A rental firm hires out palletizing equipment to feed mills, fertiliser plants and cement packers, often for one season. It needs a palletizing robot arm with a sack gripper, on its own stand. The arm takes filled sacks from a roller conveyor and builds pallets on either side. Hirers' staff are not robot specialists. They knock the arm, overrun it and leave it dusty. Between hires it stands unplugged for weeks, and it must then start without being set up again.

Sacks must stay level and must not fall if power or air fails. The firm's own cabinet, with drives and controller, stands beside the robot. A trapped person must be freed by releasing one axis at a time (ISO 10218-1). No power plug may fit a signal socket.

The pick-up conveyor is open at its sides. Its 40 mm rollers stand 77 mm apart.

| Need | Target or limit |
|---|---|
| Load on the tool face, gripper included | 130 kg |
| Sack | up to 50 kg; 800 x 330 x 150 mm, thickness ±15 |
| Reach, turning axis to tool axis | at least 2.3 m |
| Height of the sack's underside, 1.5 to 2.1 m out | 0.2 to 1.8 m |
| Turning range | at least 280° |
| Rate | at least 400 sacks an hour |
| Stand's feet on the floor | within 1.2 x 1.2 m |
| Mass with stand and gripper | at most 1,500 kg |
| Tool face | ISO 9409-1-125-6-M10 |
| Supplies | 400 V three-phase; air at 6 bar |
| Surroundings | indoors, 5 to 40 °C, corrosive dust, IP54 |
| Overrun at full speed | working again the same day, with hand tools |
| Volume | 300 a year |
| Production cost without cabinet | €35,000 |

**Design reasoning**

**What the pallet asks of the arm**

A gantry would cover two pallets, but it has to be rebuilt at each site. A jointed arm on a stand moves in one piece. I choose a 1,000 mm lower arm and a 1,050 mm forearm, with the shoulder 350 mm ahead of the turning axis and the tool axis 230 mm beyond the wrist. With the elbow open to 155° the two arms span 2,001 mm, so the reach is 350 + 2,001 + 230 = 2,581 mm.

The shoulder stands 700 mm above the robot's foot. On the floor, a sack at 1.8 m height and 2.1 m out would put the wrist hypot(1,520, 1,682) = 2,267 mm from the shoulder, out of reach. A 700 mm stand cures that. Its frame is 100 x 5 square tube, which keeps it light enough to travel with the robot.

**Keeping the sack level without another motor**

A driven wrist pivot would need a fifth servo, reducer, brake and cable at the worst place for weight. Two parallelograms in series do the same job: a rear rod from the turret to a corner plate at the elbow, and an upper rod from there to the wrist. They cost castings and bearings, which suits the price aim. Because the tool face never tilts, the load acts on the shoulder as if it hung at the wrist pivot.

The price is a dead point. The upper linkage would fold flat with the forearm 37° above level. The controller stops at 20°, and a buffer meets the rod's eye at 22°.

**Where the elbow's motor goes**

A motor on the turret, with a crank and push rod, would take about 70 kg of motor and reducer off the elbow. That weight costs the shoulder 70 x 9.81 x 1.0 = 690 N m with the lower arm level. I accept it, because a motor on the joint saves the crank, the rod and their bearings.

**Four drives against their loads**

- **Shoulder.** The payload asks 130 x 9.81 x 2.0 = 2,550 N m. With the arm's own weight I estimate 5,500. A 48 N m servo through 158:1 at 0.8 efficiency gives 6,060, so this is the tightest axis.
- **Elbow.** The payload asks 130 x 9.81 x 1.05 = 1,340 N m. The reducer is rated at 3,136, which leaves 1,800 for forearm, wrist and acceleration.
- **Turret.** Reaching 120°/s in 0.6 s takes 3.5 rad/s². The payload alone then asks 130 x 2.58² x 3.5 = 3,030 N m, and I estimate 5,500 with the arm. The drive's peak is 7,840. It uses the shoulder's motor, so there is one spare fewer to stock.
- **Tool axis.** A 6 N m servo through 81:1 at the same efficiency gives about 385 N m.

Each reducer's own main bearings carry its joint. Every motor has a spring-applied brake and an absolute encoder.

**Leads through the turning axis**

With a solid reducer and its motor on the axis, the leads would have to loop round the outside, where they get snagged. I use a hollow reducer. The motor stands 162.5 mm to one side and drives it through a 25:105 gear pair, and the leads run up an 88 mm sleeve.

The turret swings 165° each way. Torsion-grade leads allow 360° a metre, so they need 165 / 0.36 = 458 mm of free length. From the stand's table to the grommet on the turret there are only 438 mm. The lower grommet therefore sits in a bridge under the stand's top rails, which gives 557 mm and 296° a metre.

**Iron near the floor, aluminium at the far end**

Base, turret, lower arm and rods are ductile iron. Forearm and wrist housing are A356-T6, since iron of the same walls would weigh about 2.6 times as much where the shoulder feels it most. At 300 a year, sand casting pays for its patterns. Weldments would need many fitted pieces and stress relief for each arm. Casting asks for 1.5° of draft, 3 mm of stock on machined faces and cores that can be held. The lower arm is a box with walls of 10 to 13 mm, and the forearm's are mostly 12 to 13 mm.

Small brackets and flat covers are laser-cut plate. The arm's pins and shafts are turned from 42CrMo4 as sold, so they need no heat treatment.

**Fingers that hold a swinging sack**

Suction leaks on dusty woven sacks, and side plates alone would rely on friction. Two hinged jaws with seven fingers each go under the sack. The fingers stand 77 mm apart to pass between the rollers, in gaps of 77 - 40 = 37 mm. They are 16 mm stainless rod, because sacks would rub paint off.

At full reach the swing pushes a 50 kg sack sideways with 50 x 9.0 = 450 N, 0.20 m below the jaw's axis: 90 N m. Half its weight at the finger tips adds 245 N x 0.095 m = 23 N m. A 63 mm cylinder at 6 bar gives 1,870 N x 0.081 m = 151 N m. At 5 bar 126 N m is left, so a pressure switch stops the arm there. A sack carried across the arm at full reach and full speed asks more: it is flung outward with 50 x 2.58 x 2.09² = 565 N, or 136 N m with its weight. Only full pressure holds that. A press plate with 50 mm of travel steadies the sack from above, but its 750 N can add 375 N x 0.095 m = 36 N m at each jaw. Together that is 172 N m, more than the cylinder gives, so the sack could be thrown. Before release the jaws need 80 mm cylinders, which even at 5 bar give 2,513 N x 0.081 m = 204 N m. They don't fit between the frame's profiles, which stand 170 mm apart, so a wider frame has to be worked out, with shafts and keys to suit. Then full speed with a sack across the arm has to be tested at 5 bar, inside a fence. The jaws' valve stays put when power fails, and check valves hold the air. But these sit at the valve island's inlet, so a hose torn between island and cylinder would drop the sack. Pilot-operated check valves have to go on the cylinders' own ports.

**Overruns that end in cheap parts**

Shoulder and elbow run into polyurethane blocks. The turret could have had the same, but a buffer takes up swing. Instead a steel dog meets one of two 32 mm posts of S355. The drive's peak pushes with 7,840 / 0.305 = 26 kN. A post folds from about 355 x 32³ / 6 / 40 = 48 kN, before the castings suffer. Each post stands 70 mm deep in a sliding fit, so a new one goes in by hand, and an M8 screw holds it from below. With that screw out, an M12 screw in the wider thread round it pushes the bent post up.

A skirt of 290 mm radius all round would overhang the posts by 1 mm, and the turret would have to be lifted first. So the skirt has a flat 278 mm from the axis, which stands over the posts when the arm points away from the connector box. The posts' inner sides are 302 - 16 = 286 mm out, which leaves 8 mm. The flat is 2 x √(290² - 278²) = 165 mm wide, and the two posts take 2 x (43 + 16) = 118 mm. The swap has to be tried with hand tools.

**Dust, plugs and weeks without power**

The connector box's covers lie on foam gaskets, and the arm's joints have lip seals or O-rings. Every motor power plug is larger than the M17 encoder plugs, and the two main connectors have coding pins. A battery board keeps the encoders' count in storage. A brake board gives each brake its own relay, so the cabinet can release one axis alone.

**Building and mending**

The turret is built on its reducer, lowered onto the base and screwed from below. Shoulder reducer, lower arm, forearm, corner plate, wrist and rods follow, then the three large motors, leads and gripper. Each motor comes out with the gear on its shaft. Pairs of 8 mm gauge holes restore an axis's zero after a repair. Four eye bolts in the base lift the robot, but before it leaves its stand the leads must be drawn out of the bridge.

**Check against the brief**

- **Load, 130 kg:** to be tested. By estimate the shoulder needs 5,500 of its 6,060 N m at full reach, but 2,950 x 1.15 + 2,550 = 5,940 if the arm comes out 15 per cent heavy. Weigh the first arm. Acceleration comes on top, so the mean torque over a cycle has to be worked out too. Beside a full sack the gripper may weigh 130 - 50 = 80 kg, to be checked with its wider frame.
- **Sack:** met in size; holding 50 kg at full speed is missed with the 63 mm cylinders, and to be tested with the larger ones. There are 372 mm between the side plates, and 128 to 178 mm between fingers and press plate.
- **Reach:** met, 2,581 mm.
- **Height:** met over the whole range. The elbow works between 53 and 124°, where 35 to 155° is allowed, and the forearm between 89° below and 6° above level, where its limits are 105° and 20°.
- **Turning range:** met, 330°.
- **Rate:** to be tested. Two 180° swings take 2 x (180 / 120 + 0.6) = 4.2 s of the 9 s available.
- **Feet:** met, 1,020 x 960 mm. The supply leads loop out further on the connector side, above the floor.
- **Mass:** met by estimate, between 1,102 and 1,267 kg.
- **Tool face:** met on the bolt circle, the 80 mm recess, the dowel and the rim. The rim is 160 mm across, as in the standard, since tools that centre on it wouldn't fit one of 150.
- **Supplies:** met, with 400 V motors and cylinders that work at 6 bar. The processes suit 300 a year.
- **IP54, corrosive dust, 5 to 40 °C, and holding the sack when power or air fails:** to be tested, the last with the cylinders' own check valves.
- **Weeks unplugged:** not shown. The encoders' standby current has to be set against the capacity of the battery board's two cells, and a start tried after storage.
- **Single-axis release and plug coding:** provided; to be tested against ISO 10218-1.
- **Overrun:** to be tested at turret, shoulder and elbow. A new post goes in with the turret in place. The forearm's lug for the rod buffer comes close to its yield in a full-speed crash, so before release its stress has to be worked out and the lug, or the 26 mm wall under it, thickened.
- **Cost:** not costed; parts and assembly have to be priced against the €35,000. The rods in place of a fifth drive, the shared motor, the sand castings and the tube stand serve it.

One casting risk remains. The turret's thick seat ring may hide shrinkage, so the first castings are to be X-rayed there.

The model doesn't have the larger jaw cylinders yet: it still has those of 63 mm, with their room, shafts and keys, and no check valves on their ports.

design.py (build123d, millimetres) builds the pieces and their assembly, and ends with product, the parts list, where each made piece names the folder of its shop programs. Its other words: bodies: what moves as one, the first standing still; joins: how the copies of a body hold; joints: a tree, each at 0 in the pose drawn; stops: copies that meet at the end of a range; loops: pins that close a linkage; couples: gears, screws, belts and cables; cables: drawn only; order: each copy with the way it comes from, and how far; show: about six seconds of the product at work; stands: false if it is held, hung or bolted down; mounted: what a wall, door or bench holds; yearly: how many are made in a year; spec: the ratings, loads, sizes and flows of such a product; turn: leaves its place by turning; drives: what moves each axis; tools: tool points with their payload; unit: two parts of one bought reducer or screw; tolerances: datums, sizes and fits that matter, by piece. Part 1 of 5:

FILE: design.py
"""Four-axis palletizing robot, 130 kg, on its stand, with a clamshell sack gripper."""
from functools import cache
from math import atan2, cos, degrees, hypot, radians, sin, tan
from typing import NamedTuple

from build123d import *


# Skeleton
STAND_HEIGHT = 700
TURRET_UP = 330  # base foot to the turret's seat
SHOULDER_OUT, SHOULDER_UP = 350, 700
LOWER_ARM, FOREARM = 1000, 1050
WRIST_OUT, WRIST_DROP = 230, 180
FRONT_PIN, REAR_PIN = (295, 222), (-477, 215)  # short sides of the two parallelograms
LEAN, DROOP = 23, 22  # lower arm ahead of upright, forearm below level
LEAN_BACK, LEAN_AHEAD = 40, 85
TURN_HOME, TURN_SWING = 90, 165  # at home the arm points away from the box; the turret swings so far each way from there
ELBOW_SHUT, ELBOW_OPEN = 35, 155  # angle between the arms
FOREARM_UP = 20  # the highest that the forearm stands above level
OVERRUN = 2  # degrees from the controller's limit to the buffer

# Foundry
DRAFT, STOCK, LEAD_IN, PILOT_LEAD_IN, SEAM = 1.5, 3, 1, 0.5, 6
TIGHT, TIGHT_IN_ALLOY, TIGHT_JOURNAL = 0.03, 0.05, 0.02  # N7 and P7 seats for outer rings, m5 journals for inner rings

# Stand
STAND_WIDTH, STAND_DEPTH, TUBE, TUBE_WALL, TUBE_CORNER = 920, 860, 100, 5, 10
TABLE_THICK, FOOT_SIDE, FOOT_THICK, LOW_RAIL = 23, 200, 12, 150
LEG_LENGTH = STAND_HEIGHT - TABLE_THICK - FOOT_THICK
BRIDGE_LENGTH, BRIDGE_WIDTH = STAND_WIDTH - TUBE, 50  # the harness's lower hold, across the underside of the top rails

# Base and connector box
BASE_HALF, BASE_FOOT, BASE_HEIGHT, BASE_WEB, BASE_SEAT = 325, 36, 324, 197, 225
DUCT_HALF, DUCT_MOUTH, DUCT_HEIGHT, STOP_PAD, STOP_CHEEK = 216, 345, 225, 240, 262
BOX_WIDTH, BOX_HEIGHT, BOX_DEPTH, BOX_SHEET, BOX_FRAME, BOX_CENTRE = 456, 212, 110, 3, 6, 119
LID_SHEET, COVER_SHEET, BATTERY_SHEET, STANDOFF, BOARD_THICK = 4, 2, 3, 10, 1.6
GASKET, GASKET_GAP = 3, 2  # closed-cell foam under each cover, as cut and as squeezed
POST, POST_AT, POST_HEIGHT = 32, [(-43, -302), (43, -302)], 68  # the stops of axis 1
POST_SHANK, POST_SUNK, POST_BOSS, POST_FLOOR = 40, 70, 76, 14
DOG_SEAT = 2  # milled with the turret's seat; the dog's plate passes 6 over the posts
BATTERY_COVER, BATTERY_AT = (186, 74), (98, 52)
BOARD_SIZE, BRAKE_AT = (132, 50), (98, -16)
SOCKET_X, SOCKET_Y = (-168, -104), -14

# Turret
DECK, PEDESTAL_TOP, ADAPTER_THICK, SHOULDER_BOSS, BOSS_BEVEL = 100, 185, 36, 190, 18
MOTOR_FACE, BOSS_BACK, CARRIER_FACE = 72, 60, 22  # from the arm's middle plane
MODULE, PINION_TEETH, GEAR_TEETH, BACKLASH = 2.5, 25, 105, 0.2
GEAR_CENTRES = MODULE * (PINION_TEETH + GEAR_TEETH) / 2
GEAR_LEVEL, GEAR_WIDTH, PINION_WIDTH = 33, 28, 32
SLEEVE_OUTER, SLEEVE_BORE, SLEEVE_LENGTH = 100, 88, 232
STEADY_LEVEL = 108  # of the pinion's bearing
GUIDE_SCREWS, GUIDE_SPACER, GUIDE_HOLE, GUIDE_NOTCH = [(0, -80), (0, 80)], 12, 86, 7  # the harness's hold above the sleeve

# Arms: Z of each link points to the motors' side
ARM_FACE, ARM_PARTING, ARM_BACK, FOOT_BACK = -105, -160, -218, -280
ARM_FOOT, ARM_HEAD, ARM_HALF, ARM_WALL = 205, 160, 114, 10
HEAD_SEAT, HEAD_FLOOR, FOOT_FLOOR = -110, -142, -150
ELBOW_BOSS, FOREARM_HALF, FOREARM_WALL, FORK_TIP, FORK_INNER, FORK_OUTER = 172, 55, 12, 56, 53, 82
FORK_BORE = 42
TONGUE_HALF, WRIST_MOTOR_SEAT, WRIST_BOTTOM, WRIST_PAD = 48, 23, -130, 88
PLATE_NEAR, PLATE_FAR, HUB_NEAR, HUB_FAR = -228, -270, -184, -284
SHOULDER_LUG, LUG_AHEAD, LUG_BEHIND, LUG_HALF_DEPTH, LUG_LEVEL, REAR_LUG_LEVEL = 235, 88, 60, 32, -48, -32
ELBOW_LUG, ELBOW_LUG_HALF, ELBOW_LUG_DEPTH, ELBOW_LUG_LEVEL = 230, 42, 76, -82.5
ROD_BUFFER_SIZE = (50, 50, 10, 14)  # diameter, height, stud and its length
CLOCK_PIN, CLOCK_SUNK, GAUGE = (10, 24), 12, 8  # a pin clocks each carrier; two gauge holes in line give each axis its zero

# Rods and their eyes
EYE_RADIUS, EYE_WIDTH, EYE_LIP, EYE_GAP, BOSS_WIDTH, PIN = 43, 50, 10, 3, 60, 35
UPPER_ROD_MID, REAR_ROD_MID, REAR_ROD_BOW = -132, -196, 118
UPPER_BOSS = UPPER_ROD_MID - EYE_WIDTH / 2 - EYE_GAP
REAR_BOSS = REAR_ROD_MID - EYE_WIDTH / 2 - EYE_GAP
BRACKET_BOSS = REAR_ROD_MID + EYE_WIDTH / 2 + EYE_GAP
PIN_BEARING = (PIN, 62, 36)  # a matched pair of 32007, face to face, so that a rod carries no tilt
PIVOT_BEARING, HUB_BEARING = (PIN, 62, 18), (60, 95, 23)  # one 32007, one 32012
GEAR_BEARING, PINION_BEARING, JAW_BEARING = (120, 150, 16), (50, 90, 20), (25, 47, 12)  # 6824, 6210 and 6005
CAP_THICK, HUB_CAP_THICK, PIN_HEAD, SHAFT_HEAD = 12, 16, 10, 8
FLANGE_THICK, FLANGE_CIRCLE, FLANGE_PILOT, FLANGE_RIM = 22, 125, 80, 160  # ISO 9409-1-125-6-M10
CLAMP_PLATE, CLAMP_HEIGHT, CLAMP_PITCH, CONDUIT = 6, 28, 60, 34

# Gripper, for sacks of up to 50 kg: Z = 0 at the tool flange
MOUNT_THICK, BEAM_WIDTH, BEAM_HEIGHT, BEAM_LENGTH, BEAM_X, DECK_THICK = 20, 30, 60, 612, 100, 12
BEAM_BOTTOM = -MOUNT_THICK - BEAM_HEIGHT
JAW_Y, JAW_Z, JAW_SHOULDER, BLOCK_THICK, SWING_X, SWING_THICK = 130, -127, 129, 20, 168, 25
BAR_SIDE, BAR_LENGTH, BAR_OUT, BAR_DOWN = 30, 496, 80, 166
FINGERS, FINGER_PITCH, FINGER, FINGER_TOP, FINGER_DROP, FINGER_REACH, FINGER_BEND = 7, 77, 16, 53, 117, 175, 32
SIDE_SHEET, SIDE_IN, SIDE_DROP, ARCH, ARCH_TOP = 2, 24, 106, 25, 55
LEVER, LEVER_THICK, LEVER_ANGLE, JAW_STROKE = 90, 20, 26.4, 80
CYLINDER_X, TRUNNION_Y, TRUNNION_Z, TRUNNION_HALF, LUG_THICK = 34, 200, -42, 37, 10
PRESS_BODY, PRESS_TOP, PRESS_UP, PRESS_DOWN, PRESS_THICK = 113, -255, 36, 14, 5
KEY_WIDTH, KEY_HEIGHT, KEY_SUNK, KEY_LENGTH, LEVER_KEY = 8, 7, 4, 20, 28  # DIN 6885

UP, DOWN = (0, 0, 1), (0, 0, -1)
RIGHT, LEFT, FRONT, BACK = (1, 0, 0), (-1, 0, 0), (0, -1, 0), (0, 1, 0)
ON_FLOOR = (Align.CENTER, Align.CENTER, Align.MIN)
PITCH = {3: 0.5, 4: 0.7, 5: 0.8, 6: 1, 8: 1.25, 10: 1.5, 12: 1.75, 16: 2, 20: 2.5}
TAP_DRILL = {3: 2.5, 4: 3.3, 5: 4.2, 6: 5, 8: 6.8, 10: 8.5, 12: 10.2, 16: 14, 20: 17.5}
CLEAR = {3: 3.4, 4: 4.5, 5: 5.5, 6: 6.6, 8: 9, 10: 11, 12: 13.5, 16: 17.5, 20: 22}
COUNTERBORE = {5: 10, 6: 11, 8: 14, 10: 18, 12: 20, 16: 26, 20: 40}


class Holes(NamedTuple):
    """Like holes, drilled against `out`. thread: tapped length; spot: counterbore (diameter, height) above the points."""
    at: list
    out: tuple
    d: float
    depth: float
    thread: float = 0
    spot: tuple = ()
    reamed: bool = False


class Seat(NamedTuple):
    """A stepped bore: (diameter, depth), widest first; depth 0 is a facing. hole: the opening under it; fits: diameters held to H7;
    seal: bore and cord of an O-ring that lies in a groove of the face."""
    at: tuple
    out: tuple
    steps: list
    hole: float = 0
    fits: tuple = ()
    lead_in: float = LEAD_IN
    seal: tuple = ()


class Servo(NamedTuple):
    side: float
    length: float
    cap: float
    pilot: float
    circle: float
    screw: int
    flange: float
    shaft: float
    shaft_length: float
    key: tuple  # DIN 6885: width, height, depth in the shaft, depth in the hub
    end_screw: int
    plug: int
    seal: tuple


class Reducer(NamedTuple):
    """Z = 0 at the carrier's output face. Radii of pilot, flange, carrier, centre hole and input pinion; bore of the O-ring in that face;
    radius of the clocking pin."""
    length: float
    pilot: float
    flange: float
    flange_z: tuple
    carrier: float
    hole: float
    pinion: float
    face_ring: float
    clock: float
    ratio: float


class Pad(NamedTuple):
    """A polyurethane block on a steel back; its two sunk screws lie along X."""
    length: float
    width: float
    height: float
    back: float
    screw: int
    pitch: float


# At full speed with 130 kg the shoulder brings 1310 J ahead and 560 J behind, the elbow 350 J: 5 to 6.5 J a cm3 of polyurethane
LARGE_BUFFER = Pad(80, 60, 50, 5, 8, 32)  # a plain block of the volume that this asks
REAR_BUFFER, BUFFER = LARGE_BUFFER._replace(length=60, width=45), Pad(70, 32, 35, 4, 6, 40)
LONG_SERVO = Servo(180, 313, 40, 114.3, 200, 12, 20, 35, 50, (10, 8, 5, 3.3), 10, 40, (125, 3))
SHORT_SERVO = LONG_SERVO._replace(length=252, plug=28)
WRIST_SERVO = Servo(110, 132, 24, 95, 130, 8, 11, 19, 40, (6, 6, 3.5, 2.8), 6, 23, (100, 2))
MOTOR_SPIGOT, ENCODER_PLUG = 5, 17  # every power plug is larger than M17, so none fits an encoder
TURRET_REDUCER = Reducer(128, 186, 220, (65, 105), 161, 62, 61.9, 180, 128, 35.61)
SHOULDER_REDUCER = Reducer(152, 174, 197.5, (87, 127), 151, 32, 16, 200, 141, 158)
ELBOW_REDUCER = Reducer(125, 142, 162, (22, 50), 123, 32, 16, 140, 110, 141)
WRIST_REDUCER = Reducer(66, 63, 79.5, (10, 28), 54.5, 13, 8, 36, 47, 81)
O_RING_GROOVE = {2: (2.5, 1.55), 3: (4, 2.3)}  # width and depth for each cord


def polar(radius, angle, centre=(0, 0)):
    return centre[0] + radius * cos(radians(angle)), centre[1] + radius * sin(radians(angle))


def ring(radius, count, start=0, centre=(0, 0)):
    return [polar(radius, start + 360 * k / count, centre) for k in range(count)]


def grid(x, y, centre=(0, 0)):
    return [(centre[0] + a, centre[1] + b) for a, b in ((x, y), (-x, y), (-x, -y), (x, -y))]


def level(points, z):
    return [(x, y, z) for x, y in points]


def onto(plane, points):
    return [tuple(plane.from_local_coords(p)) for p in points]


def facing(point, out):
    """A place at the point whose Z is `out`."""
    return Plane(point, x_dir=(0, 1, 0) if abs(out[0]) > 0.99 else Vector(RIGHT) - Vector(out) * out[0], z_dir=out).location


def tapped(at, out, size, length, spot=()):
    return Holes(at, out, size, length + 3 * PITCH[size], length, spot)


def tapped_through(at, out, size, thick):
    return Holes(at, out, size, thick + 2 * PITCH[size], thick + 2 * PITCH[size])


def clearance(at, out, size, thick, sunk=0):
    return Holes(at, out, CLEAR[size], thick + 1, spot=(COUNTERBORE[size], sunk) if sunk else ())


def outline(*corners):
    """A closed outline through (x, y) or (x, y, corner radius)."""
    with BuildSketch() as sketch:
        with BuildLine():
            Polyline(*[c[:2] for c in corners], close=True)
        make_face()
        for corner in corners:
            if len(corner) > 2:
                fillet(sketch.vertices().sort_by_distance((*corner[:2], 0))[0], corner[2])
    face = sketch.face()
    return Sketch([face if face.normal_at().Z > 0 else -face])


def blend(sketch, *spots):
    """Rounds the corners of a sketch that lie nearest to (x, y, radius)."""
    for x, y, radius in spots:
        fillet(sketch.vertices().sort_by_distance((x, y, 0))[0], radius)


def turned(profile):
    """A solid of revolution about Z through (radius, z)."""
    with BuildPart() as part:
        revolve(Plane.XZ * outline(*profile), Axis.Z)
    return part.part


def rims(part):
    """The edges where drafted walls meet the faces that look along Z."""
    walls = [e for f in part.faces() if abs(f.normal_at().Z) < 0.3 for e in f.edges()]
    return [e for f in part.faces() if abs(f.normal_at().Z) > 0.5 for e in f.edges() if e in walls]


def drafted(sketch, top, bottom, edge, parting=0, thickness=None, taper=DRAFT):
    """An outline drawn both ways from the parting with draft, its rims rounded. thickness: its shape seen along Y."""
    with BuildPart() as part:
        for end in (top, bottom):
            if end != parting:
                with BuildPart():
                    extrude(Plane.XY.offset(parting) * sketch, end - parting)
                    if taper:
                        draft(faces().filter_by(lambda f: abs(f.normal_at().Z) < 0.3), Plane((0, 0, parting), z_dir=UP if end > parting else DOWN), taper)
        if thickness:
            extrude(Plane.XZ * thickness, 1000, both=True, mode=Mode.INTERSECT)
        fillet([e for e in rims(part) if abs(e.center().Z - parting) > 0.01], edge)
    return part.part


def merge(shape, radius=SEAM):
    """Adds a shape to the casting that is being built, and blends the seam."""
    add(shape)
    fillet(edges(Select.NEW), radius)


def block(x, y, radius):
    return outline((x[0], y[0], radius), (x[1], y[0], radius), (x[1], y[1], radius), (x[0], y[1], radius))


def disc(radius, centre=(0, 0)):
    with BuildSketch() as sketch:
        with Locations(centre):
            Circle(radius)
    return sketch.sketch


def slot(length, width, centre=(0, 0), angle=0):
    with BuildSketch() as sketch:
        with Locations(centre):
            SlotOverall(length, width, rotation=angle)
    return sketch.sketch


def drill(*tables):
    """Cuts tables of holes in the part that is being built; threads are plain, at the major diameter."""
    for holes in tables:
        steps = [(holes.spot[0] / 2, holes.spot[1]), (holes.spot[0] / 2, 0)] if holes.spot else [(holes.d / 2, 0.5)]
        steps += [(holes.d / 2, 0)] if holes.spot else []
        if 0 < holes.thread < holes.depth:
            core = TAP_DRILL[holes.d] / 2
            steps += [(holes.d / 2, -holes.thread), (core, -holes.thread), (core, -holes.depth)]
        else:
            steps += [(holes.d / 2, -holes.depth)]
        tool = turned([(0, steps[0][1]), *steps, (0, -holes.depth)])
        with Locations(*[facing(p, holes.out) for p in holes.at]):
            add(tool, mode=Mode.SUBTRACT)


def bore(*seats):
    """Cuts stepped bores, with a lead-in at each fit, in the part that is being built."""
    for seat in seats:
        profile, top = [(0, 2 * STOCK)], 2 * STOCK
        for d, depth in seat.steps:
            mouth = min(top, 0)
            if d in seat.fits:
                profile += [(d / 2 + seat.lead_in, top)] * (top > 0) + [(d / 2 + seat.lead_in, mouth), (d / 2, mouth - seat.lead_in)]
            else:
                profile += [(d / 2, top)]
            profile += [(d / 2, -depth)]
            top = -depth
        tool = turned([*profile, (0, top)])
        with Locations(facing(seat.at, seat.out)):
            add(tool, mode=Mode.SUBTRACT)
            if seat.seal:
                radius, (width, depth) = sum(seat.seal) / 2, O_RING_GROOVE[seat.seal[1]]
                add(turned([(radius - width / 2, 0), (radius - width / 2, -depth), (radius + width / 2, -depth), (radius + width / 2, 0)]), mode=Mode.SUBTRACT)


def cored(seat, beyond=30):
    """The sand that leaves a seat its machining stock, with a print outside the face."""
    profile, top = [(0, beyond)], beyond
    for k, (d, depth) in enumerate(seat.steps):
        through = k == len(seat.steps) - 1 and seat.hole >= d - 2 * STOCK
        if depth > 2 * STOCK:
            floor = -depth - STOCK if through else STOCK - depth
            profile += [(d / 2 - STOCK, top), (d / 2 - STOCK, floor)]
            top = floor
    return turned([*profile, (0, top)]).moved(facing(seat.at, seat.out))


def machined(skin, cores, seats, holes):
    """Adds a casting to the part that is being built: its skin, less cores, seats and holes."""
    add(skin)
    for core in cores:
        add(core, mode=Mode.SUBTRACT)
    bore(*seats)
    drill(*holes)


def pin_boss(centre, face, side, sunk=False):
    """Seats and screw holes of a boss that holds a rod pin; the rod lies at `side` of the face."""
    back = face - side * BOSS_WIDTH
    front = Seat((*centre, face), (0, 0, side), [(2 * EYE_RADIUS + 8, 0), (PIN, BOSS_WIDTH + 1)], PIN - 2 * STOCK, (PIN,))
    rear = Seat((*centre, back), (0, 0, -side), [(2 * EYE_RADIUS + 8, 0)], PIN - 2 * STOCK)
    if sunk:
        rear = Seat((*centre, back - side * sunk), (0, 0, -side), [(64, sunk)], PIN - 2 * STOCK)
    return [front, rear], tapped(level(ring(24, 4, 45, centre), back), (0, 0, -side), 6, 14)


def pin_core(seats):
    """The sand in a pin's boss, with a print at each end."""
    front, rear = seats
    low, high = sorted((front.at[2], rear.at[2]))
    with BuildPart() as core:
        extrude(Plane.XY.offset(low - 25) * disc(front.hole / 2, front.at[:2]), high - low + 50)
        if rear.steps[0][1]:
            add(cored(rear, 25))
    return core.part


def rod_eye(centre, side):
    """Seats and screw holes of a rod's eye, whose cap lies at `side`."""
    face = side * EYE_WIDTH / 2
    steps = [(2 * EYE_RADIUS + 8, 0), (PIN_BEARING[1], EYE_WIDTH - EYE_LIP), (55, EYE_WIDTH + STOCK + 1)]
    front = Seat((*centre, face), (0, 0, side), steps, 49, (PIN_BEARING[1], 55))
    rear = Seat((*centre, -face), (0, 0, -side), [(2 * EYE_RADIUS + 8, 0)], 49)
    return [front, rear], tapped(level(ring(37, 6, 0, centre), face), (0, 0, side), 5, 12)


def motor_seat(at, out, servo, depth, facing_d):
    """The pilot bore begins at the face and holds 4 mm of the servo's spigot; the O-ring lies outside it, under the flange."""
    return Seat(at, out, [(facing_d, 0), (servo.pilot, depth)], servo.pilot - 2 * STOCK, (servo.pilot,), PILOT_LEAD_IN, servo.seal)


def plug_holes(at, out, depth):
    return Holes(at, out, 12, depth, 18)


def pin_holes(at, out):
    return Holes(at, out, CLOCK_PIN[0], CLOCK_SUNK + 1, reamed=True)


def gauge_hole(at, out, depth):
    return Holes([at], out, GAUGE, depth, reamed=True)


def on_draft(x, y, z, side, parting=0):
    """The place at height z on a cast wall that stands at y on the parting and looks to that side."""
    lean = radians(DRAFT) if z > parting else -radians(DRAFT)
    return facing((x, y - side * (z - parting) * tan(lean), z), (0, side * cos(lean), sin(lean)))


def stud_hole(place, size):
    return tapped([tuple(place.position)], tuple(Plane(place).z_dir), size[2], size[3] + 4)


def pad_screws(pad):
    return [(-pad.pitch / 2, 0), (pad.pitch / 2, 0)]


def pad_holes(place, pad):
    return tapped(onto(Plane(place), pad_screws(pad)), tuple(Plane(place).z_dir), pad.screw, 2 * pad.screw + 2)


# ---------------------------------------------------------------- Base
BASE_BOLTS = clearance(level(grid(250, 274) + grid(288, 185), BASE_FOOT - 4), UP, 20, BASE_FOOT, 6)
BASE_DOWEL, BASE_DOWEL_SUNK = (16, 50), 18  # one round, one a diamond pin
BASE_DOWELS = Holes(level([(302, -252), (-302, 252)], BASE_FOOT), UP, BASE_DOWEL[0], BASE_FOOT + 1, reamed=True)
BASE_EYE_THREADS = tapped_through(level(grid(272, 232), BASE_FOOT), UP, 20, BASE_FOOT)  # four eye bolts lift the whole robot
BASE_TOOLING = Holes(level(grid(240, 222), BASE_FOOT), UP, 9, BASE_FOOT + STOCK + 1)
BASE_DRAINS = Holes(level(ring(200, 4, 45), BASE_SEAT - 5), UP, 9, BASE_SEAT - BASE_WEB)
BASE_CARRIER_HOLES = clearance(level(ring(128, 12, 15), BASE_WEB + 2), DOWN, 16, BASE_SEAT - BASE_WEB + 5, 4)
BOX_SCREWS = grid(192, 62)
BASE_BOX_HOLES = tapped([(x, -DUCT_MOUTH, BOX_CENTRE + y) for x, y in BOX_SCREWS], FRONT, 6, 14)
EARTH_AT = (-192, 0)  # in the box
BASE_EARTH_HOLE = tapped([(EARTH_AT[0], -DUCT_MOUTH, BOX_CENTRE + EARTH_AT[1])], FRONT, 6, 14)
BASE_POST_SEATS = [Seat((*at, STOP_PAD), UP, [(POST_SHANK + 8, 0), (POST_SHANK, POST_SUNK)], 0, (POST_SHANK,)) for at in POST_AT]
BASE_POST_JACKS = tapped_through(level(POST_AT, STOP_PAD - POST_SUNK - POST_FLOOR), DOWN, 12, POST_FLOOR)  # the posts' M8 screws pass through; with one out, a screw from the duct pushes its bent post up
GAUGE_RADIUS, GAUGE_ANGLE = 305, 290
BASE_GAUGE = gauge_hole((*polar(GAUGE_RADIUS, GAUGE_ANGLE), STOP_CHEEK), UP, 16)
BASE_CLOCK = pin_holes([(TURRET_REDUCER.clock, 0, BASE_SEAT)], UP)
BASE_PLUG = plug_holes([(0, 61, BASE_WEB)], DOWN, BASE_SEAT - BASE_WEB + 1)  # lets the grease out under the reducer
NAMEPLATE_SIZE = (96, 62)
NAMEPLATE_FACE = Plane((DUCT_HALF - (178 + STOCK) * tan(radians(DRAFT)), -272, 178), x_dir=BACK, z_dir=(cos(radians(DRAFT)), 0, sin(radians(DRAFT))))
NAMEPLATE_SCREWS = grid(42, 25)
BASE_NAMEPLATE_HOLES = tapped(onto(NAMEPLATE_FACE, NAMEPLATE_SCREWS), tuple(NAMEPLATE_FACE.z_dir), 3, 7)
BASE_TOP_SEAT = Seat((0, 0, BASE_SEAT + 4), UP, [(336, 0), (2 * TURRET_REDUCER.carrier, 4), (SLEEVE_OUTER, 26), (SLEEVE_BORE, 34)],
                     SLEEVE_BORE - 2 * STOCK, (2 * TURRET_REDUCER.carrier, SLEEVE_OUTER))
BASE_MOUTH = Seat((0, 0, BASE_WEB), DOWN, [(SLEEVE_BORE, 6)], SLEEVE_BORE - 2 * STOCK, (SLEEVE_BORE,), 3)  # eases the harness round the corner
BASE_SOLE = Seat((0, 0, 0), DOWN, [(940, 0)], 540)
BASE_SEATS = [BASE_SOLE, BASE_MOUTH, BASE_TOP_SEAT, *BASE_POST_SEATS]
BASE_HOLES = [BASE_BOLTS, BASE_DOWELS, BASE_EYE_THREADS, BASE_TOOLING, BASE_DRAINS, BASE_CARRIER_HOLES, BASE_CLOCK, BASE_PLUG, BASE_GAUGE,
              BASE_BOX_HOLES, BASE_EARTH_HOLE, BASE_NAMEPLATE_HOLES, BASE_POST_JACKS]


@cache
def base_skin():
    quarter = [(306, 0, 200), (284, 105, 40), (BASE_HALF, 150, 30), (BASE_HALF, BASE_HALF, 85), (150, BASE_HALF, 30), (105, 284, 40)]
    foot = outline(*[(*polar(hypot(x, y), degrees(atan2(y, x)) + turn), r) for turn in range(0, 360, 90) for x, y, r in quarter])
    with BuildPart() as skin:
        add(drafted(foot, BASE_FOOT, -STOCK, 6, -STOCK))
        merge(turned([(0, -STOCK), (286, -STOCK), (250, 250, 60), (249, 280), (245, 282), (243.5, BASE_HEIGHT, 4), (0, BASE_HEIGHT)]), 10)
        merge(drafted(block((-DUCT_HALF, DUCT_HALF), (-DUCT_MOUTH - 45, -100), 12), DUCT_HEIGHT, -STOCK, 8, -STOCK), 10)
        lifting = outline((305, -112, 10), (305, 112, 10), (245, 150, 10), (-245, 150, 10), (-305, 112, 10), (-305, -112, 10), (-245, -150, 10), (245, -150, 10))
        add(drafted(lifting, 168, -STOCK, 8, -STOCK, taper=2))
        with BuildPart(mode=Mode.PRIVATE) as gusset:  # props each corner of the lifting blocks
            loft([Plane.XY.offset(z) * block((-deep, deep), (-wide, wide), 5) for z, deep, wide in ((-STOCK, 32, 42), (80, 29, 39), (162, 8, 15))], ruled=True)
        for x, y in grid(269, 125):
            add(Pos(x, y) * Rot(0, 0, 58 if x * y > 0 else -58) * gusset.part)
        cheek = [(145, 205), (145, 235, 6), (118, STOP_CHEEK, 8), (88, STOP_CHEEK, 8), (76, STOP_PAD + 2, 6)]
        stop = outline(*cheek, *[(-x, *rest) for x, *rest in cheek[::-1]])
        merge(drafted(block((-138, 138), (-340, -180), 10), STOP_CHEEK + 1, 215, 4, 215, stop, 3), 3)
    return skin.part


@cache
def base_cores():
    """The room under the web with the duct and its mouth, and the cup that takes the reducer."""
    with BuildPart() as room:
        add(turned([(0, -45), (271, -45), (271, 0), (242, BASE_WEB, 14), (0, BASE_WEB)]))
        with BuildSketch(Plane.XZ.offset(120)):
            with Locations((0, BOX_CENTRE - 2)):
                RectangleRounded(2 * DUCT_HALF - 38, 184, 14)
        extrude(amount=DUCT_MOUTH - 145)
        with BuildSketch(Plane.XZ.offset(200)):
            with Locations((0, BOX_CENTRE)):
                RectangleRounded(356, 164, 20)
        extrude(amount=DUCT_MOUTH - 190)
        with Locations((0, -DUCT_MOUTH - 25, 110)):
            Box(2 * DUCT_HALF + 20, 50, 250)
        with BuildSketch(Plane.XY.offset(48)):
            RectangleRounded(572, 210, 30)
        extrude(amount=106)
        x, y = POST_AT[1]
        add(drafted(slot(2 * x + POST_BOSS, POST_BOSS, (0, y)), DUCT_HEIGHT, STOP_PAD - POST_SUNK - POST_FLOOR, 8, DUCT_HEIGHT, taper=0), mode=Mode.SUBTRACT)  # the posts' boss
    with BuildPart() as cup:
        floor = BASE_SEAT + 4 + STOCK
        add(turned([(0, floor), (166, floor), (178, floor - 12, 8), (229, floor - 12, 14), (229, BASE_HEIGHT + 35), (0, BASE_HEIGHT + 35)]))
        add(cored(BASE_TOP_SEAT, 10))
    return [room.part, cup.part]


def make_base():
    with BuildPart() as part:
        machined(base_skin(), base_cores(), BASE_SEATS, BASE_HOLES)
    return part.part


# ---------------------------------------------------------------- Turret
BOSS_CENTRE = (SHOULDER_OUT, SHOULDER_UP - TURRET_UP)
BOSS_FACE = Plane((BOSS_CENTRE[0], -MOTOR_FACE, BOSS_CENTRE[1]), x_dir=RIGHT, z_dir=FRONT)
PEDESTAL = (-GEAR_CENTRES, 0)
CASE_CIRCLE, SHOULDER_CARRIER_CIRCLE, SHOULDER_CASE_CIRCLE = 203, 126, 185  # radii
CASE_FROM_ABOVE = [polar(CASE_CIRCLE, 7.5 + 15 * k) for k in (*range(3, 7), *range(14, 21))]
CASE_FROM_BELOW = [polar(CASE_CIRCLE, 7.5 + 15 * k) for k in (0, 1, 2, 7, 8, 9, 10, 13, 21, 22, 23)]
BRACKET_AT, BRACKET_SEAT = (-122, 140), DECK - 4
BRACKET_SCREWS, BRACKET_DOWELS = grid(62, 22, BRACKET_AT), [(BRACKET_AT[0] + x, BRACKET_AT[1]) for x in (-66, 66)]
DOG_SCREWS, DOG_DOWELS, DOG_DOWEL = [(274, -20), (274, 20)], [(273, -44), (273, 44)], (16, 40)
DOG_FACING, DOG_FACING_AT = (96, 160, 12), (290, 0)  # length, width, corner
SKIRT_FLAT = 278  # from axis 1 to a flat on the skirt; at home it stands over the posts, so that a bent one comes out
CHANNEL_RADIUS, CHANNEL_WIDTH, CHANNEL_TOP = 244, 32, 84  # cored under the deck, between seat ring and skirt
TIE_RIBS_AT, TIE_RIB, TIE_RIB_BLEND, TIE_RIB_FOOT = (-68, -6, 56), 28, 14, 6  # they carry the upright's three webs across the channel to the seat ring
SHOULDER_CUP, SHOULDER_PLUG_ANGLE, SHOULDER_PLUG_LEVEL = SHOULDER_REDUCER.pilot + 5, 24, 40
TAB_ANGLE, TAB_LEVELS = 225, (2, 18)  # the tab stands over the base's gauge hole 25 degrees before home
TURRET_CASE_HOLES = clearance(level(CASE_FROM_ABOVE, DECK - 6), UP, 16, DECK - 4, 12)
TURRET_CASE_THREADS = tapped(level(CASE_FROM_BELOW, 0), DOWN, 16, 30)
TURRET_CARRIER_HOLES = clearance(onto(BOSS_FACE.offset(-13), ring(SHOULDER_CARRIER_CIRCLE, 30, 6)), FRONT, 12, 40, 17)
SHOULDER_MOTOR_THREADS = tapped(onto(BOSS_FACE, ring(LONG_SERVO.circle / 2, 4, 45)), FRONT, 12, 25)
TURRET_MOTOR_THREADS = tapped_through(level(ring(LONG_SERVO.circle / 2, 4, 45, PEDESTAL), PEDESTAL_TOP), UP, 12, 28)
TURRET_BRACKET_THREADS = tapped(level(BRACKET_SCREWS, BRACKET_SEAT), UP, 12, 21)
TURRET_GUIDE_THREADS = tapped(level(GUIDE_SCREWS, DECK), UP, 8, 14, (18, 4))
TURRET_BRACKET_DOWELS = pin_holes(level(BRACKET_DOWELS, BRACKET_SEAT), UP)
TURRET_DOG_THREADS = tapped(level(DOG_SCREWS, DOG_SEAT), DOWN, 12, 26)
TURRET_DOG_DOWELS = Holes(level(DOG_DOWELS, DOG_SEAT), DOWN, DOG_DOWEL[0] - TIGHT, 24, reamed=True)  # reamed under size, since the dowels hang
TURRET_CLOCK = pin_holes([(BOSS_CENTRE[0] + SHOULDER_REDUCER.clock, -CARRIER_FACE, BOSS_CENTRE[1])], BACK)
TURRET_PLUGS = plug_holes(level([polar(125, -80), polar(125, 70)], DECK + 1), UP, 22)
TURRET_DRAINS = Holes(level([polar(CHANNEL_RADIUS, a) for a in (45, 90, 150, 210, 270, 315)], DECK + 1), UP, 9, 20)
TURRET_SEAT = Seat((0, 0, 0), DOWN, [(446, 0), (2 * TURRET_REDUCER.pilot, 26)], 2 * TURRET_REDUCER.pilot - 2 * STOCK, (2 * TURRET_REDUCER.pilot,))
TURRET_BEARING_SEAT = Seat((0, 0, 67), DOWN, [(GEAR_BEARING[1], 13.3), (138, 16), (108, 24)], 102, (GEAR_BEARING[1],))  # the outer ring slides in, with end play
TURRET_SEAL_SEAT = Seat((0, 0, DECK), UP, [(128, 0), (120, 12)], 102, (120,))
TURRET_MOTOR_SEAT = Seat((*PEDESTAL, PEDESTAL_TOP), UP, [(280, 0), (LONG_SERVO.pilot, 10), (PINION_BEARING[1], PEDESTAL_TOP - STEADY_LEVEL + 3)],
                         PINION_BEARING[1] - 2 * STOCK, (LONG_SERVO.pilot, PINION_BEARING[1]), PILOT_LEAD_IN, LONG_SERVO.seal)
SHOULDER_MOTOR_SEAT = motor_seat(tuple(BOSS_FACE.origin), FRONT, LONG_SERVO, 21, 284)
SHOULDER_CARRIER_SEAT = Seat((BOSS_CENTRE[0], 5 - CARRIER_FACE, BOSS_CENTRE[1]), BACK, [(2 * SHOULDER_REDUCER.carrier, 5)], 108, (2 * SHOULDER_REDUCER.carrier,))
BRACKET_POCKET = (168, 88, 12)  # length, width, corner
TURRET_SEATS = [TURRET_SEAT, TURRET_BEARING_SEAT, TURRET_SEAL_SEAT, TURRET_MOTOR_SEAT, SHOULDER_MOTOR_SEAT, SHOULDER_CARRIER_SEAT]
TURRET_HOLES = [TURRET_CASE_HOLES, TURRET_CASE_THREADS, TURRET_CARRIER_HOLES, SHOULDER_MOTOR_THREADS, TURRET_MOTOR_THREADS,
                TURRET_BRACKET_THREADS, TURRET_BRACKET_DOWELS, TURRET_GUIDE_THREADS, TURRET_DOG_THREADS, TURRET_DOG_DOWELS, TURRET_CLOCK, TURRET_PLUGS, TURRET_DRAINS]
FRONT_LUG = Pos(*BOSS_CENTRE) * Rot(0, 0, 90 - LEAN_AHEAD - OVERRUN)
REAR_LUG = Pos(*BOSS_CENTRE) * Rot(0, 0, 90 + LEAN_BACK + OVERRUN)
FRONT_LUG_FACE, REAR_LUG_FACE, LUG_NEAR = LUG_AHEAD + LARGE_BUFFER.height, LUG_BEHIND + REAR_BUFFER.height, 28
SIDE_VIEW = Location(Plane.XZ)
FRONT_BUFFER = SIDE_VIEW * FRONT_LUG * on_draft(SHOULDER_LUG, -FRONT_LUG_FACE, LUG_LEVEL, 1) * Rot(0, 0, 90)


def on_boss(angle, z):
    """A point on the rim of the shoulder's boss, and the way that the rim looks there."""
    x, height = polar(SHOULDER_BOSS + 2 - abs(z) * tan(radians(DRAFT)), angle, BOSS_CENTRE)
    return (x, -z, height), (cos(radians(angle)), 0, sin(radians(angle)))


PLUG_AT, PLUG_WAY = on_boss(SHOULDER_PLUG_ANGLE, SHOULDER_PLUG_LEVEL)
SHOULDER_PLUG = plug_holes([PLUG_AT], PLUG_WAY, 24)
SHOULDER_GREASE_WAY = Holes([PLUG_AT], PLUG_WAY, 8, 80)  # between two carrier screws to the motor's side of the reducer
TURRET_GAUGES = [gauge_hole((*polar(GAUGE_RADIUS, TAB_ANGLE), TAB_LEVELS[1]), UP, TAB_LEVELS[1]), gauge_hole(*on_boss(90, LUG_LEVEL), 8)]
TURRET_EYE_THREADS = [tapped([on_boss(90, SHOULDER_PLUG_LEVEL)[0]], UP, 16, 28), tapped_through(level([polar(CHANNEL_RADIUS, a) for a in (120, 240)], DECK), UP, 12, 16)]
TURRET_HOLES += [pad_holes(FRONT_BUFFER, LARGE_BUFFER), SHOULDER_PLUG, SHOULDER_GREASE_WAY, *TURRET_GAUGES, *TURRET_EYE_THREADS]


def buttress(side, face, *prop):
    """The outline of a stop lug that is propped on the shoulder's boss; prop: the corners of its back, as (in from its tip, behind its face, radius)."""
    end = SHOULDER_LUG + LUG_HALF_DEPTH
    corners = [(end - prop[-1][0], 20), (SHOULDER_BOSS - 8, 20), (SHOULDER_BOSS + 2, face, 10), (end, face, 6), *[(end - x, face + y, *radius) for x, y, *radius in prop]]
    return outline(*[(x, side * y, *radius) for x, y, *radius in corners])


def front_lug():
    """It bears the drive's peak and the loaded arm's weight, 75 kN. Behind the boss it stands clear of the reducer's flange."""
    back, clear, end = LUG_LEVEL - LARGE_BUFFER.length / 2 - 4, SHOULDER_REDUCER.flange + 6, SHOULDER_LUG + LUG_HALF_DEPTH + 5
    depth = outline((0, LUG_NEAR), (end, LUG_NEAR), (end, back), (160, back, 30), (85, 20 - BOSS_BACK, 30), (0, 20 - BOSS_BACK))
    with BuildPart() as lug:
        add(drafted(buttress(-1, FRONT_LUG_FACE, (0, 20, 12), (227, 97)), LUG_NEAR + 1, back - 1, 4, 0, depth))
        add(turned([(0, 14 - BOSS_BACK), (clear, 14 - BOSS_BACK, 4), (clear + 2, back - 1), (0, back - 1)]), mode=Mode.SUBTRACT)
    return lug.part


@cache
def turret_skin():
    roof = outline((-300, DECK + 3 - 300 * tan(radians(1))), (0, DECK + 3), (300, DECK + 3 - 300 * tan(radians(1))), (300, -10), (-300, -10))
    with BuildSketch() as wall:
        add(outline((172, 40), (262, -2), (318, -2, 12), (428, 105, 30), (448, 215), (350, 370), (172, 330)))
        add(disc(SHOULDER_BOSS + 2, BOSS_CENTRE))
        blend(wall, (446, 204, 60), (172, 298, 60))
    with BuildPart() as upright:
        face = MOTOR_FACE + 2
        add(drafted(wall.sketch, face, -BOSS_BACK, 8))
        with BuildPart(mode=Mode.PRIVATE) as bevel:
            with BuildSketch(Plane.XY.offset(face - BOSS_BEVEL - 2)) as edge:
                add(outline((100, -40), (290, -40), (430, 104, 32), (450, 215), (350, 370), (100, 370)))
                add(disc(SHOULDER_BOSS + 3, BOSS_CENTRE))
                blend(edge, (448, 204, 58))
            extrude(amount=BOSS_BEVEL + 4, taper=45)
            extrude(Plane.XY.offset(face - BOSS_BEVEL - 2) * disc(700), -200)
        add(bevel.part, mode=Mode.INTERSECT)
    with BuildPart() as skin:
        add(turned([(0, -2), (290, -2), (290, 22, 3), (275, 42, 6), (275, DECK + 10), (0, DECK + 10)]))
        extrude(Plane.YZ * roof, 300, both=True, mode=Mode.INTERSECT)
        add(SIDE_VIEW * upright.part)
        merge(SIDE_VIEW * FRONT_LUG * front_lug(), 2)
        cheek = block((120, SHOULDER_LUG + LUG_HALF_DEPTH - 3), (-FRONT_LUG_FACE - 12, 34 - FRONT_LUG_FACE), 6)  # beside the buffer
        add(SIDE_VIEW * FRONT_LUG * drafted(cheek, LUG_NEAR - 1, 0, 3))
        merge(SIDE_VIEW * REAR_LUG * drafted(buttress(1, REAR_LUG_FACE, (0, 10, 7), (42, 44, 30), (227, 72)), LUG_NEAR, 2 - BOSS_BACK, 4), 4)
        add(SIDE_VIEW * Pos(*BOSS_CENTRE) * Rot(0, 0, 52) * drafted(block((SHOULDER_BOSS - 10, SHOULDER_BOSS + 9), (-12, 12), 4), 54, 0, 2))  # a pad on the boss's rim
        x, y = polar(GAUGE_RADIUS, TAB_ANGLE)
        add(SIDE_VIEW * drafted(block((x - 16, x + 30), TAB_LEVELS, 4), 16 - y, 150, 3, 150, taper=1))
        gusset = outline((-40, 60), (-172, 60), (-172, 106, 10), (-60, 262), (-40, 262))
        with BuildPart(mode=Mode.PRIVATE) as rib:
            extrude(Plane.XZ.offset(40) * block((180, 212), (50, 270), 6), 135, taper=DRAFT)
            extrude(Plane.YZ * gusset, 300, mode=Mode.INTERSECT)
        merge(rib.part, 4)
        add(Pos(*PEDESTAL) * turned([(0, DECK - 20), (94, DECK - 20), (94, DECK - 2), (76, DECK + 4, 8), (76, PEDESTAL_TOP - 20), (0, PEDESTAL_TOP - 20)]))
        merge(SIDE_VIEW * drafted(block((PEDESTAL[0] - 96, PEDESTAL[0] + 96), (PEDESTAL_TOP - 27, PEDESTAL_TOP + 4), 3), 96, -96, 1, taper=1))
    return skin.part


@cache
def turret_cores():
    """The gear room with the pedestal's bore and the pockets underneath, and the cup of the shoulder."""
    inner, outer = CHANNEL_RADIUS - CHANNEL_WIDTH / 2, CHANNEL_RADIUS + CHANNEL_WIDTH / 2
    with BuildPart() as channel:
        with BuildSketch(Plane.XY.offset(-10)) as plan:
            Circle(outer)
            Circle(inner, mode=Mode.SUBTRACT)
            with Locations(*[(CHANNEL_RADIUS, y) for y in TIE_RIBS_AT]):
                Rectangle(3 * CHANNEL_WIDTH, TIE_RIB, mode=Mode.SUBTRACT)
            fillet(plan.vertices(), TIE_RIB_BLEND)
        extrude(amount=CHANNEL_TOP + 10)
        fillet(channel.edges().group_by(Axis.Z)[-1], 10)
        revolve(Plane.XZ * block((inner - 2, outer + 2), (-30, TIE_RIB_FOOT), CHANNEL_WIDTH / 2), Axis.Z)  # the ribs arch over the base's rim
    with BuildPart() as room:
        add(turned([(0, -70), (215, -70), (291, -32), (291, -2), (183, -2), (183, 82, 12), (92, 82, 6), (92, 67), (0, 67)]))
        add(cored(TURRET_BEARING_SEAT, 5))
        with Locations((0, 0, 80)):
            Cylinder(51, DECK - 45, align=ON_FLOOR)
        with Locations((*PEDESTAL, 29)):
            Cylinder(48, STEADY_LEVEL - 31, align=ON_FLOOR)
        add(cored(TURRET_MOTOR_SEAT, 35))
        add(channel.part)
        with Locations(*level(BRACKET_SCREWS + BRACKET_DOWELS, 65)):
            Cylinder(18, 30, align=ON_FLOOR, mode=Mode.SUBTRACT)  # bosses keep the bracket's threads out of the grease
        with Locations((300, 0, -36)):
            Box(130, 130, 68)
        for y in (-54, 4):
            with BuildSketch(Plane.XZ.offset(-y)):
                add(outline((296, -10), (440, -10), (440, 104), (296, 104, 12)))
            extrude(amount=-38)
    with BuildPart() as cup:
        floor = 5 - CARRIER_FACE
        add(turned([(0, -MOTOR_FACE - 35), (54, -MOTOR_FACE - 35), (54, -52), (84, -52, 8), (84, floor), (SHOULDER_CUP, floor, 6),
                    (SHOULDER_CUP, BOSS_BACK + 35), (0, BOSS_BACK + 35)]))
        extrude(Plane.XY.offset(-SHOULDER_PLUG_LEVEL) * slot(56, 18, polar(86, -SHOULDER_PLUG_ANGLE), -SHOULDER_PLUG_ANGLE), 7, both=True)
    with BuildPart() as neck:  # open to the arm's side, with a thick front wall against the swing's torque
        extrude(Plane.XZ.offset(54) * outline((192, 120, 16), (398, 120, 20), (408, 179, 12), (300, 172, 60), (192, 246, 8)), -BOSS_BACK - 86)
    return [room.part, facing((BOSS_CENTRE[0], 0, BOSS_CENTRE[1]), BACK) * cup.part, neck.part]


def make_turret():
    with BuildPart() as part:
        machined(turret_skin(), turret_cores(), TURRET_SEATS, TURRET_HOLES)
        with BuildSketch(Plane.XY.offset(BRACKET_SEAT)):
            with Locations(BRACKET_AT):
                RectangleRounded(*BRACKET_POCKET)
        extrude(amount=10, mode=Mode.SUBTRACT)
        with BuildSketch(Plane.XY.offset(DOG_SEAT)):
            with Locations(DOG_FACING_AT):
                RectangleRounded(*DOG_FACING)
        extrude(amount=-10, mode=Mode.SUBTRACT)
        with Locations((-SKIRT_FLAT, 0, 0)):
            Box(40, 200, 90, align=(Align.MAX, Align.CENTER, Align.CENTER), mode=Mode.SUBTRACT)
    return part.part

# ---------------------------------------------------------------- Rod bracket
BRACKET_PIN = (BOSS_CENTRE[0] + REAR_PIN[0] - BRACKET_AT[0], BOSS_CENTRE[1] + REAR_PIN[1] - BRACKET_SEAT)
BRACKET_MID = BRACKET_BOSS + BOSS_WIDTH / 2
BRACKET_FOOT, BRACKET_FOOT_HALF, BRACKET_LAND = 22, 39, 53
BRACKET_ROOT, BRACKET_NECK = (45, 33), (26, 23)  # half width and half thickness of the solid post, which bears the rod buffer's force
BRACKET_TAPER = 400  # the post thins from its root up to here
BRACKET_SEATS, BRACKET_PIN_THREADS = pin_boss(BRACKET_PIN, BRACKET_BOSS, -1)
BRACKET_FOOT_HOLES = clearance([(x - BRACKET_AT[0], BRACKET_FOOT, -y) for x, y in BRACKET_SCREWS], BACK, 12, BRACKET_FOOT)
BRACKET_TOOLING = [Holes(level([(-2, 130), (-4, 390)], BRACKET_ROOT[1] - BRACKET_AT[1]), UP, 8, 2 * BRACKET_ROOT[1]),
                   Holes(level([(-24, 12), (24, 12)], BRACKET_FOOT_HALF - BRACKET_AT[1]), UP, 8, 2 * BRACKET_FOOT_HALF + 1)]
BRACKET_DOWEL_HOLES = pin_holes([(x - BRACKET_AT[0], 0, -y) for x, y in BRACKET_DOWELS], FRONT)  # they keep the pin parallel to the shoulder
BRACKET_HOLES = [BRACKET_PIN_THREADS, BRACKET_FOOT_HOLES, BRACKET_DOWEL_HOLES, *BRACKET_TOOLING]


@cache
def rod_bracket_skin():
    x, y = BRACKET_PIN
    (wide, thick), (narrow, thin), foot = BRACKET_ROOT, BRACKET_NECK, -BRACKET_AT[1]
    post = outline((-wide, 10, 4), (wide, 10, 4), (x + narrow, y, 4), (x - narrow, y, 4))
    edgewise = outline((0, foot + thick), (0, foot - thick), (BRACKET_TAPER, BRACKET_MID - thin, 2000), (y + 10, BRACKET_MID - thin),
                       (y + 10, BRACKET_MID + thin), (BRACKET_TAPER, BRACKET_MID + thin, 2000))
    with BuildPart() as skin:
        add(drafted(post, foot + thick, foot - thick, 3, BRACKET_MID, Rot(0, 90, 0) * edgewise))
        merge(drafted(disc(EYE_RADIUS + 1, BRACKET_PIN), BRACKET_BOSS + BOSS_WIDTH + STOCK, BRACKET_BOSS - STOCK, 3, BRACKET_MID))
        merge(drafted(block((-80, 80), (-STOCK, BRACKET_FOOT + STOCK), 4), foot + BRACKET_FOOT_HALF, foot - BRACKET_FOOT_HALF, 2, BRACKET_MID), 4)
    return skin.part


def rod_bracket_cores():
    return [pin_core(BRACKET_SEATS)]


def make_rod_bracket():
    with BuildPart() as part:
        machined(rod_bracket_skin(), rod_bracket_cores(), BRACKET_SEATS, BRACKET_HOLES)
        split(bisect_by=Plane.ZX, keep=Keep.TOP)
        with BuildSketch(Plane.XY.offset(BRACKET_MID)):
            with Locations(*[(s * (BRACKET_LAND + 25), BRACKET_FOOT + 10) for s in (-1, 1)]):
                SlotCenterToCenter(50, 20)
        extrude(amount=45, both=True, mode=Mode.SUBTRACT)
    return part.part


# ---------------------------------------------------------------- Lower arm
HEAD = (LOWER_ARM, 0)
ARM_SLOT = (136, 70, (570, 0))
ARM_CLAMPS = (500, 730)
ELBOW_CARRIER_CIRCLE, SHAFT_CIRCLE, COVER_CIRCLE = 94, 47, 195  # radii
ARM_REDUCER_SEAT = Seat((0, 0, ARM_FACE), UP, [(2 * SHOULDER_REDUCER.flange + 4, 0), (2 * SHOULDER_REDUCER.pilot, 29)], 0, (2 * SHOULDER_REDUCER.pilot,))
ARM_CARRIER_SEAT = Seat((*HEAD, ARM_FACE + 2), UP, [(2 * ELBOW_REDUCER.carrier, ARM_FACE + 2 - HEAD_SEAT), (134, ARM_FACE + 4 - HEAD_SEAT)], 0, (2 * ELBOW_REDUCER.carrier,))
ARM_SHAFT_SEAT = Seat((*HEAD, HEAD_FLOOR), DOWN, [(224, 0), (60, 7)], 0, (60,))
ARM_COVER_SEAT = Seat((0, 0, FOOT_BACK), DOWN, [(408, 0)], 370)
ARM_CASE_HOLES = clearance(level(ring(SHOULDER_CASE_CIRCLE, 24, 7.5), FOOT_FLOOR), DOWN, 12, ARM_FACE - FOOT_FLOOR + 2, 5)
ARM_CARRIER_HOLES = clearance(level(ring(ELBOW_CARRIER_CIRCLE, 12, 15, HEAD), HEAD_FLOOR), DOWN, 16, HEAD_SEAT - HEAD_FLOOR)
ARM_SHAFT_THREADS = tapped(level(ring(SHAFT_CIRCLE, 6, 0, HEAD), HEAD_FLOOR), DOWN, 10, 19)
COVER_SCREWS = [p for angle in (30, 75) for p in grid(*polar(COVER_CIRCLE, angle))]
ARM_COVER_THREADS = tapped(level(COVER_SCREWS, FOOT_BACK), DOWN, 6, 14)
ARM_CLAMP_THREADS = tapped_through([(x, y, ARM_BACK) for x in ARM_CLAMPS for y in (-CLAMP_PITCH / 2, CLAMP_PITCH / 2)], DOWN, 6, ARM_WALL)
FOOT_PLUG, HEAD_MIDDLE = polar(112, 83), (HEAD_SEAT + HEAD_FLOOR) / 2
HEAD_RIM = ARM_HEAD - (HEAD_MIDDLE - ARM_PARTING) * tan(radians(DRAFT))
ARM_PLUGS = [plug_holes([(*FOOT_PLUG, FOOT_FLOOR + 2)], DOWN, 22), plug_holes([(LOWER_ARM, -HEAD_RIM, HEAD_MIDDLE)], FRONT, 102)]
HEAD_GREASE_WAY = Holes([(LOWER_ARM, -62, HEAD_SEAT - 2)], UP, 8, 14)  # from the elbow reducer's output side
ARM_CLOCK = pin_holes([(LOWER_ARM + ELBOW_REDUCER.clock, 0, HEAD_SEAT)], UP)
ARM_EYE_THREAD = tapped([(LOWER_ARM + HEAD_RIM, 0, HEAD_MIDDLE)], RIGHT, 16, 28)
ARM_FACE_THREADS = tapped_through(level([(200, -118), (170, -125)], ARM_FACE + 2), UP, 8, 15)
ARM_HOLDS = [(236, 106), (236, -106), (450, -74), (450, 74), (815, 76), (815, -70)]
ARM_TOOLING = [Holes(level(ARM_HOLDS, ARM_FACE + 2), UP, 8, 50), Holes(level(ARM_HOLDS, FOOT_BACK), DOWN, 8, 80)]
ARM_PORT = Holes([(70, -208, -205)], (0.14, -0.99, 0), 50, 42)
LUG_ROOT, LUG_TOP, HEAD_GAUGE = ARM_FACE - 4, LUG_LEVEL + LARGE_BUFFER.length / 2 + 2, 15
ELBOW_LUG_TOP = -BOSS_BACK - 5
ARM_GAUGES = [gauge_hole((SHOULDER_LUG + LUG_HALF_DEPTH - 2, 0, LUG_LEVEL), RIGHT, 2 * LUG_HALF_DEPTH),  # over the turret's with the arm upright
              gauge_hole((*polar(HEAD_RIM, HEAD_GAUGE, HEAD), HEAD_MIDDLE), (*polar(1, HEAD_GAUGE), 0), 12)]
ARM_BUFFERS = [on_draft(SHOULDER_LUG, LUG_BEHIND + 2, REAR_LUG_LEVEL, 1, LUG_ROOT),
               *[on_draft(LOWER_ARM - ELBOW_LUG, s * (ELBOW_LUG_HALF + 1), ELBOW_LUG_LEVEL, s, LUG_ROOT) for s in (1, -1)]]
ARM_BUFFER_THREADS = [pad_holes(place, pad) for place, pad in zip(ARM_BUFFERS, (REAR_BUFFER, BUFFER, BUFFER))]
ARM_SEATS = [ARM_REDUCER_SEAT, ARM_CARRIER_SEAT, ARM_SHAFT_SEAT, ARM_COVER_SEAT]
ARM_HOLES = [ARM_CASE_HOLES, ARM_CARRIER_HOLES, ARM_SHAFT_THREADS, ARM_COVER_THREADS, ARM_CLAMP_THREADS, *ARM_PLUGS, HEAD_GREASE_WAY, ARM_PORT,
             *ARM_BUFFER_THREADS, ARM_CLOCK, *ARM_GAUGES, ARM_EYE_THREAD, ARM_FACE_THREADS]


@cache
def lower_arm_skin():
    with BuildSketch() as side:
        add(outline((0, -ARM_FOOT - 2), (140, -188, 25), (255, -130, 200), (430, -ARM_HALF, 900), (LOWER_ARM, -ARM_HALF + 12),
                    (LOWER_ARM, ARM_HEAD - 2), (815, 140, 150), (690, ARM_HALF - 6, 300), (380, ARM_HALF - 6, 900), (225, 132, 200), (100, 176), (0, 176)))
        add(disc(ARM_FOOT + 3))
        add(disc(ARM_HEAD, HEAD))
        blend(side, (880, -106, 60), (975, 156, 300), (125, 166, 100), (50, -201, 300))
    thickness = outline((-300, ARM_FACE + 2), (1300, ARM_FACE + 2), (1300, ARM_BACK), (430, ARM_BACK, 200), (215, FOOT_BACK - STOCK, 20), (-300, FOOT_BACK - STOCK))
    with BuildPart() as skin:
        add(drafted(side.sketch, ARM_FACE + 10, FOOT_BACK - 10, 9, ARM_PARTING, thickness))
        ramp = outline((278, ARM_FACE + 20), (278, ARM_FACE - 33, 8), (388, ARM_FACE + 3), (388, ARM_FACE + 20))
        with BuildPart(mode=Mode.PRIVATE) as recess:
            extrude(Plane.XY.offset(ARM_FACE + 6) * block((282, 400), (-98, 90), 10), -50, taper=4)
            extrude(Plane.XZ * ramp, 200, both=True, mode=Mode.INTERSECT)
        add(recess.part, mode=Mode.SUBTRACT)
        lug = block((SHOULDER_LUG - LUG_HALF_DEPTH, SHOULDER_LUG + LUG_HALF_DEPTH), (-LUG_AHEAD - 2, LUG_BEHIND + 2), 8)
        merge(drafted(lug, LUG_TOP, LUG_ROOT, 4, LUG_ROOT), 8)
        add(drafted(slot(100, 20, (SHOULDER_LUG, -20), 90), LUG_TOP + 1, LUG_TOP - 14, 3, LUG_TOP + 1, taper=6), mode=Mode.SUBTRACT)
        at = (LOWER_ARM - ELBOW_LUG, 0)
        merge(drafted(panel(ELBOW_LUG_DEPTH, 2 * ELBOW_LUG_HALF + 2, 6, at), ELBOW_LUG_TOP, LUG_ROOT, 3, LUG_ROOT), 4)
        add(drafted(slot(48, 22, at, 90), ELBOW_LUG_TOP + 1, ELBOW_LUG_TOP - 24, 3, ELBOW_LUG_TOP + 1, taper=6), mode=Mode.SUBTRACT)
    return skin.part


@cache
def lower_arm_cores():
    """The box's hollow with the cups of foot and head, and the window; the recess over the reducer."""
    half = ARM_HALF - ARM_WALL - 8
    side = outline((130, -144), (250, -116, 200), (430, -half - 5, 900), (900, -half + 4), (900, half), (380, half, 900), (225, 118, 200), (130, 142))
    thickness = outline((90, FOOT_FLOOR - 2), (208, FOOT_FLOOR - 2, 6), (208, -118, 8), (260, -118, 8), (260, FOOT_FLOOR - 2, 12), (286, FOOT_FLOOR - 2, 30),
                        (400, ARM_FACE + 2 - ARM_WALL, 60), (790, ARM_FACE + 2 - ARM_WALL, 40),
                        (850, HEAD_FLOOR - STOCK, 40), (910, HEAD_FLOOR - STOCK), (910, ARM_BACK + ARM_WALL), (428, ARM_BACK + ARM_WALL, 200),
                        (213, FOOT_BACK + ARM_WALL - STOCK, 20), (90, FOOT_BACK + ARM_WALL - STOCK))
    with BuildPart() as room:
        extrude(Plane.XY.offset(FOOT_BACK) * side, 200)
        extrude(Plane.XZ * thickness, 200, both=True, mode=Mode.INTERSECT)
        wall = SHOULDER_CASE_CIRCLE + 11
        add(turned([(0, FOOT_FLOOR + 2), (160, FOOT_FLOOR + 2, 6), (166, FOOT_FLOOR - 2, 6), (wall, FOOT_FLOOR - 2, 3), (wall, FOOT_BACK - 40), (0, FOOT_BACK - 40)]))
        with Locations(*level(COVER_SCREWS, FOOT_BACK - STOCK)):
            Cylinder(9, 26, align=ON_FLOOR, mode=Mode.SUBTRACT)
        cup = turned([(0, HEAD_FLOOR - STOCK), (144, HEAD_FLOOR - STOCK, 12), (144, ARM_BACK - 40), (0, ARM_BACK - 40)])
        with Locations(HEAD):
            add(cup)
        extrude(Plane.XY.offset(ARM_PARTING) * slot(*ARM_SLOT), ARM_FACE + 35 - ARM_PARTING)
    return [room.part, cored(ARM_REDUCER_SEAT)]


def make_lower_arm():
    with BuildPart() as part:
        machined(lower_arm_skin(), lower_arm_cores(), ARM_SEATS, ARM_HOLES + ARM_TOOLING)
    return part.part


# ---------------------------------------------------------------- Forearm
TIP = (FOREARM, 0)
FOREARM_SLOTS = [(124, 50, (306, 42), 4), (124, 42, (642, 42), -3)]
CRESCENT_RADIUS, CRESCENT_WIDTH, CRESCENT_HALF, CRESCENT_ANGLES = 143, 29, 28, (120, 240)
FOREARM_CLAMPS = [((158, 98, MOTOR_FACE + 2), -60), ((538, 44, FOREARM_HALF), 0)]  # place and heading
ELBOW_CASE_CIRCLE, CAP_CIRCLE, SHAFT_HEAD_CIRCLE = 152, 37, 31  # radii
ELBOW_MOTOR_SEAT = motor_seat((0, 0, MOTOR_FACE), UP, SHORT_SERVO, 19, 250)
ELBOW_CASE_SEAT = Seat((0, 0, -BOSS_BACK), DOWN, [(2 * ELBOW_REDUCER.flange + 4, 0), (2 * ELBOW_REDUCER.pilot, 79)], 268, (2 * ELBOW_REDUCER.pilot,))
FORK_NEAR_SEAT = Seat((*TIP, FORK_OUTER), UP, [(90, 0), (48, 17), (FORK_BORE, FORK_OUTER - FORK_INNER + 1)], 0, (FORK_BORE,), PILOT_LEAD_IN)  # relieved, so that one bar bores both cheeks
FORK_FAR_SEAT = Seat((*TIP, -FORK_OUTER), DOWN, [(90, 0), (FORK_BORE, FORK_OUTER - FORK_INNER + 1)], 0, (FORK_BORE,))
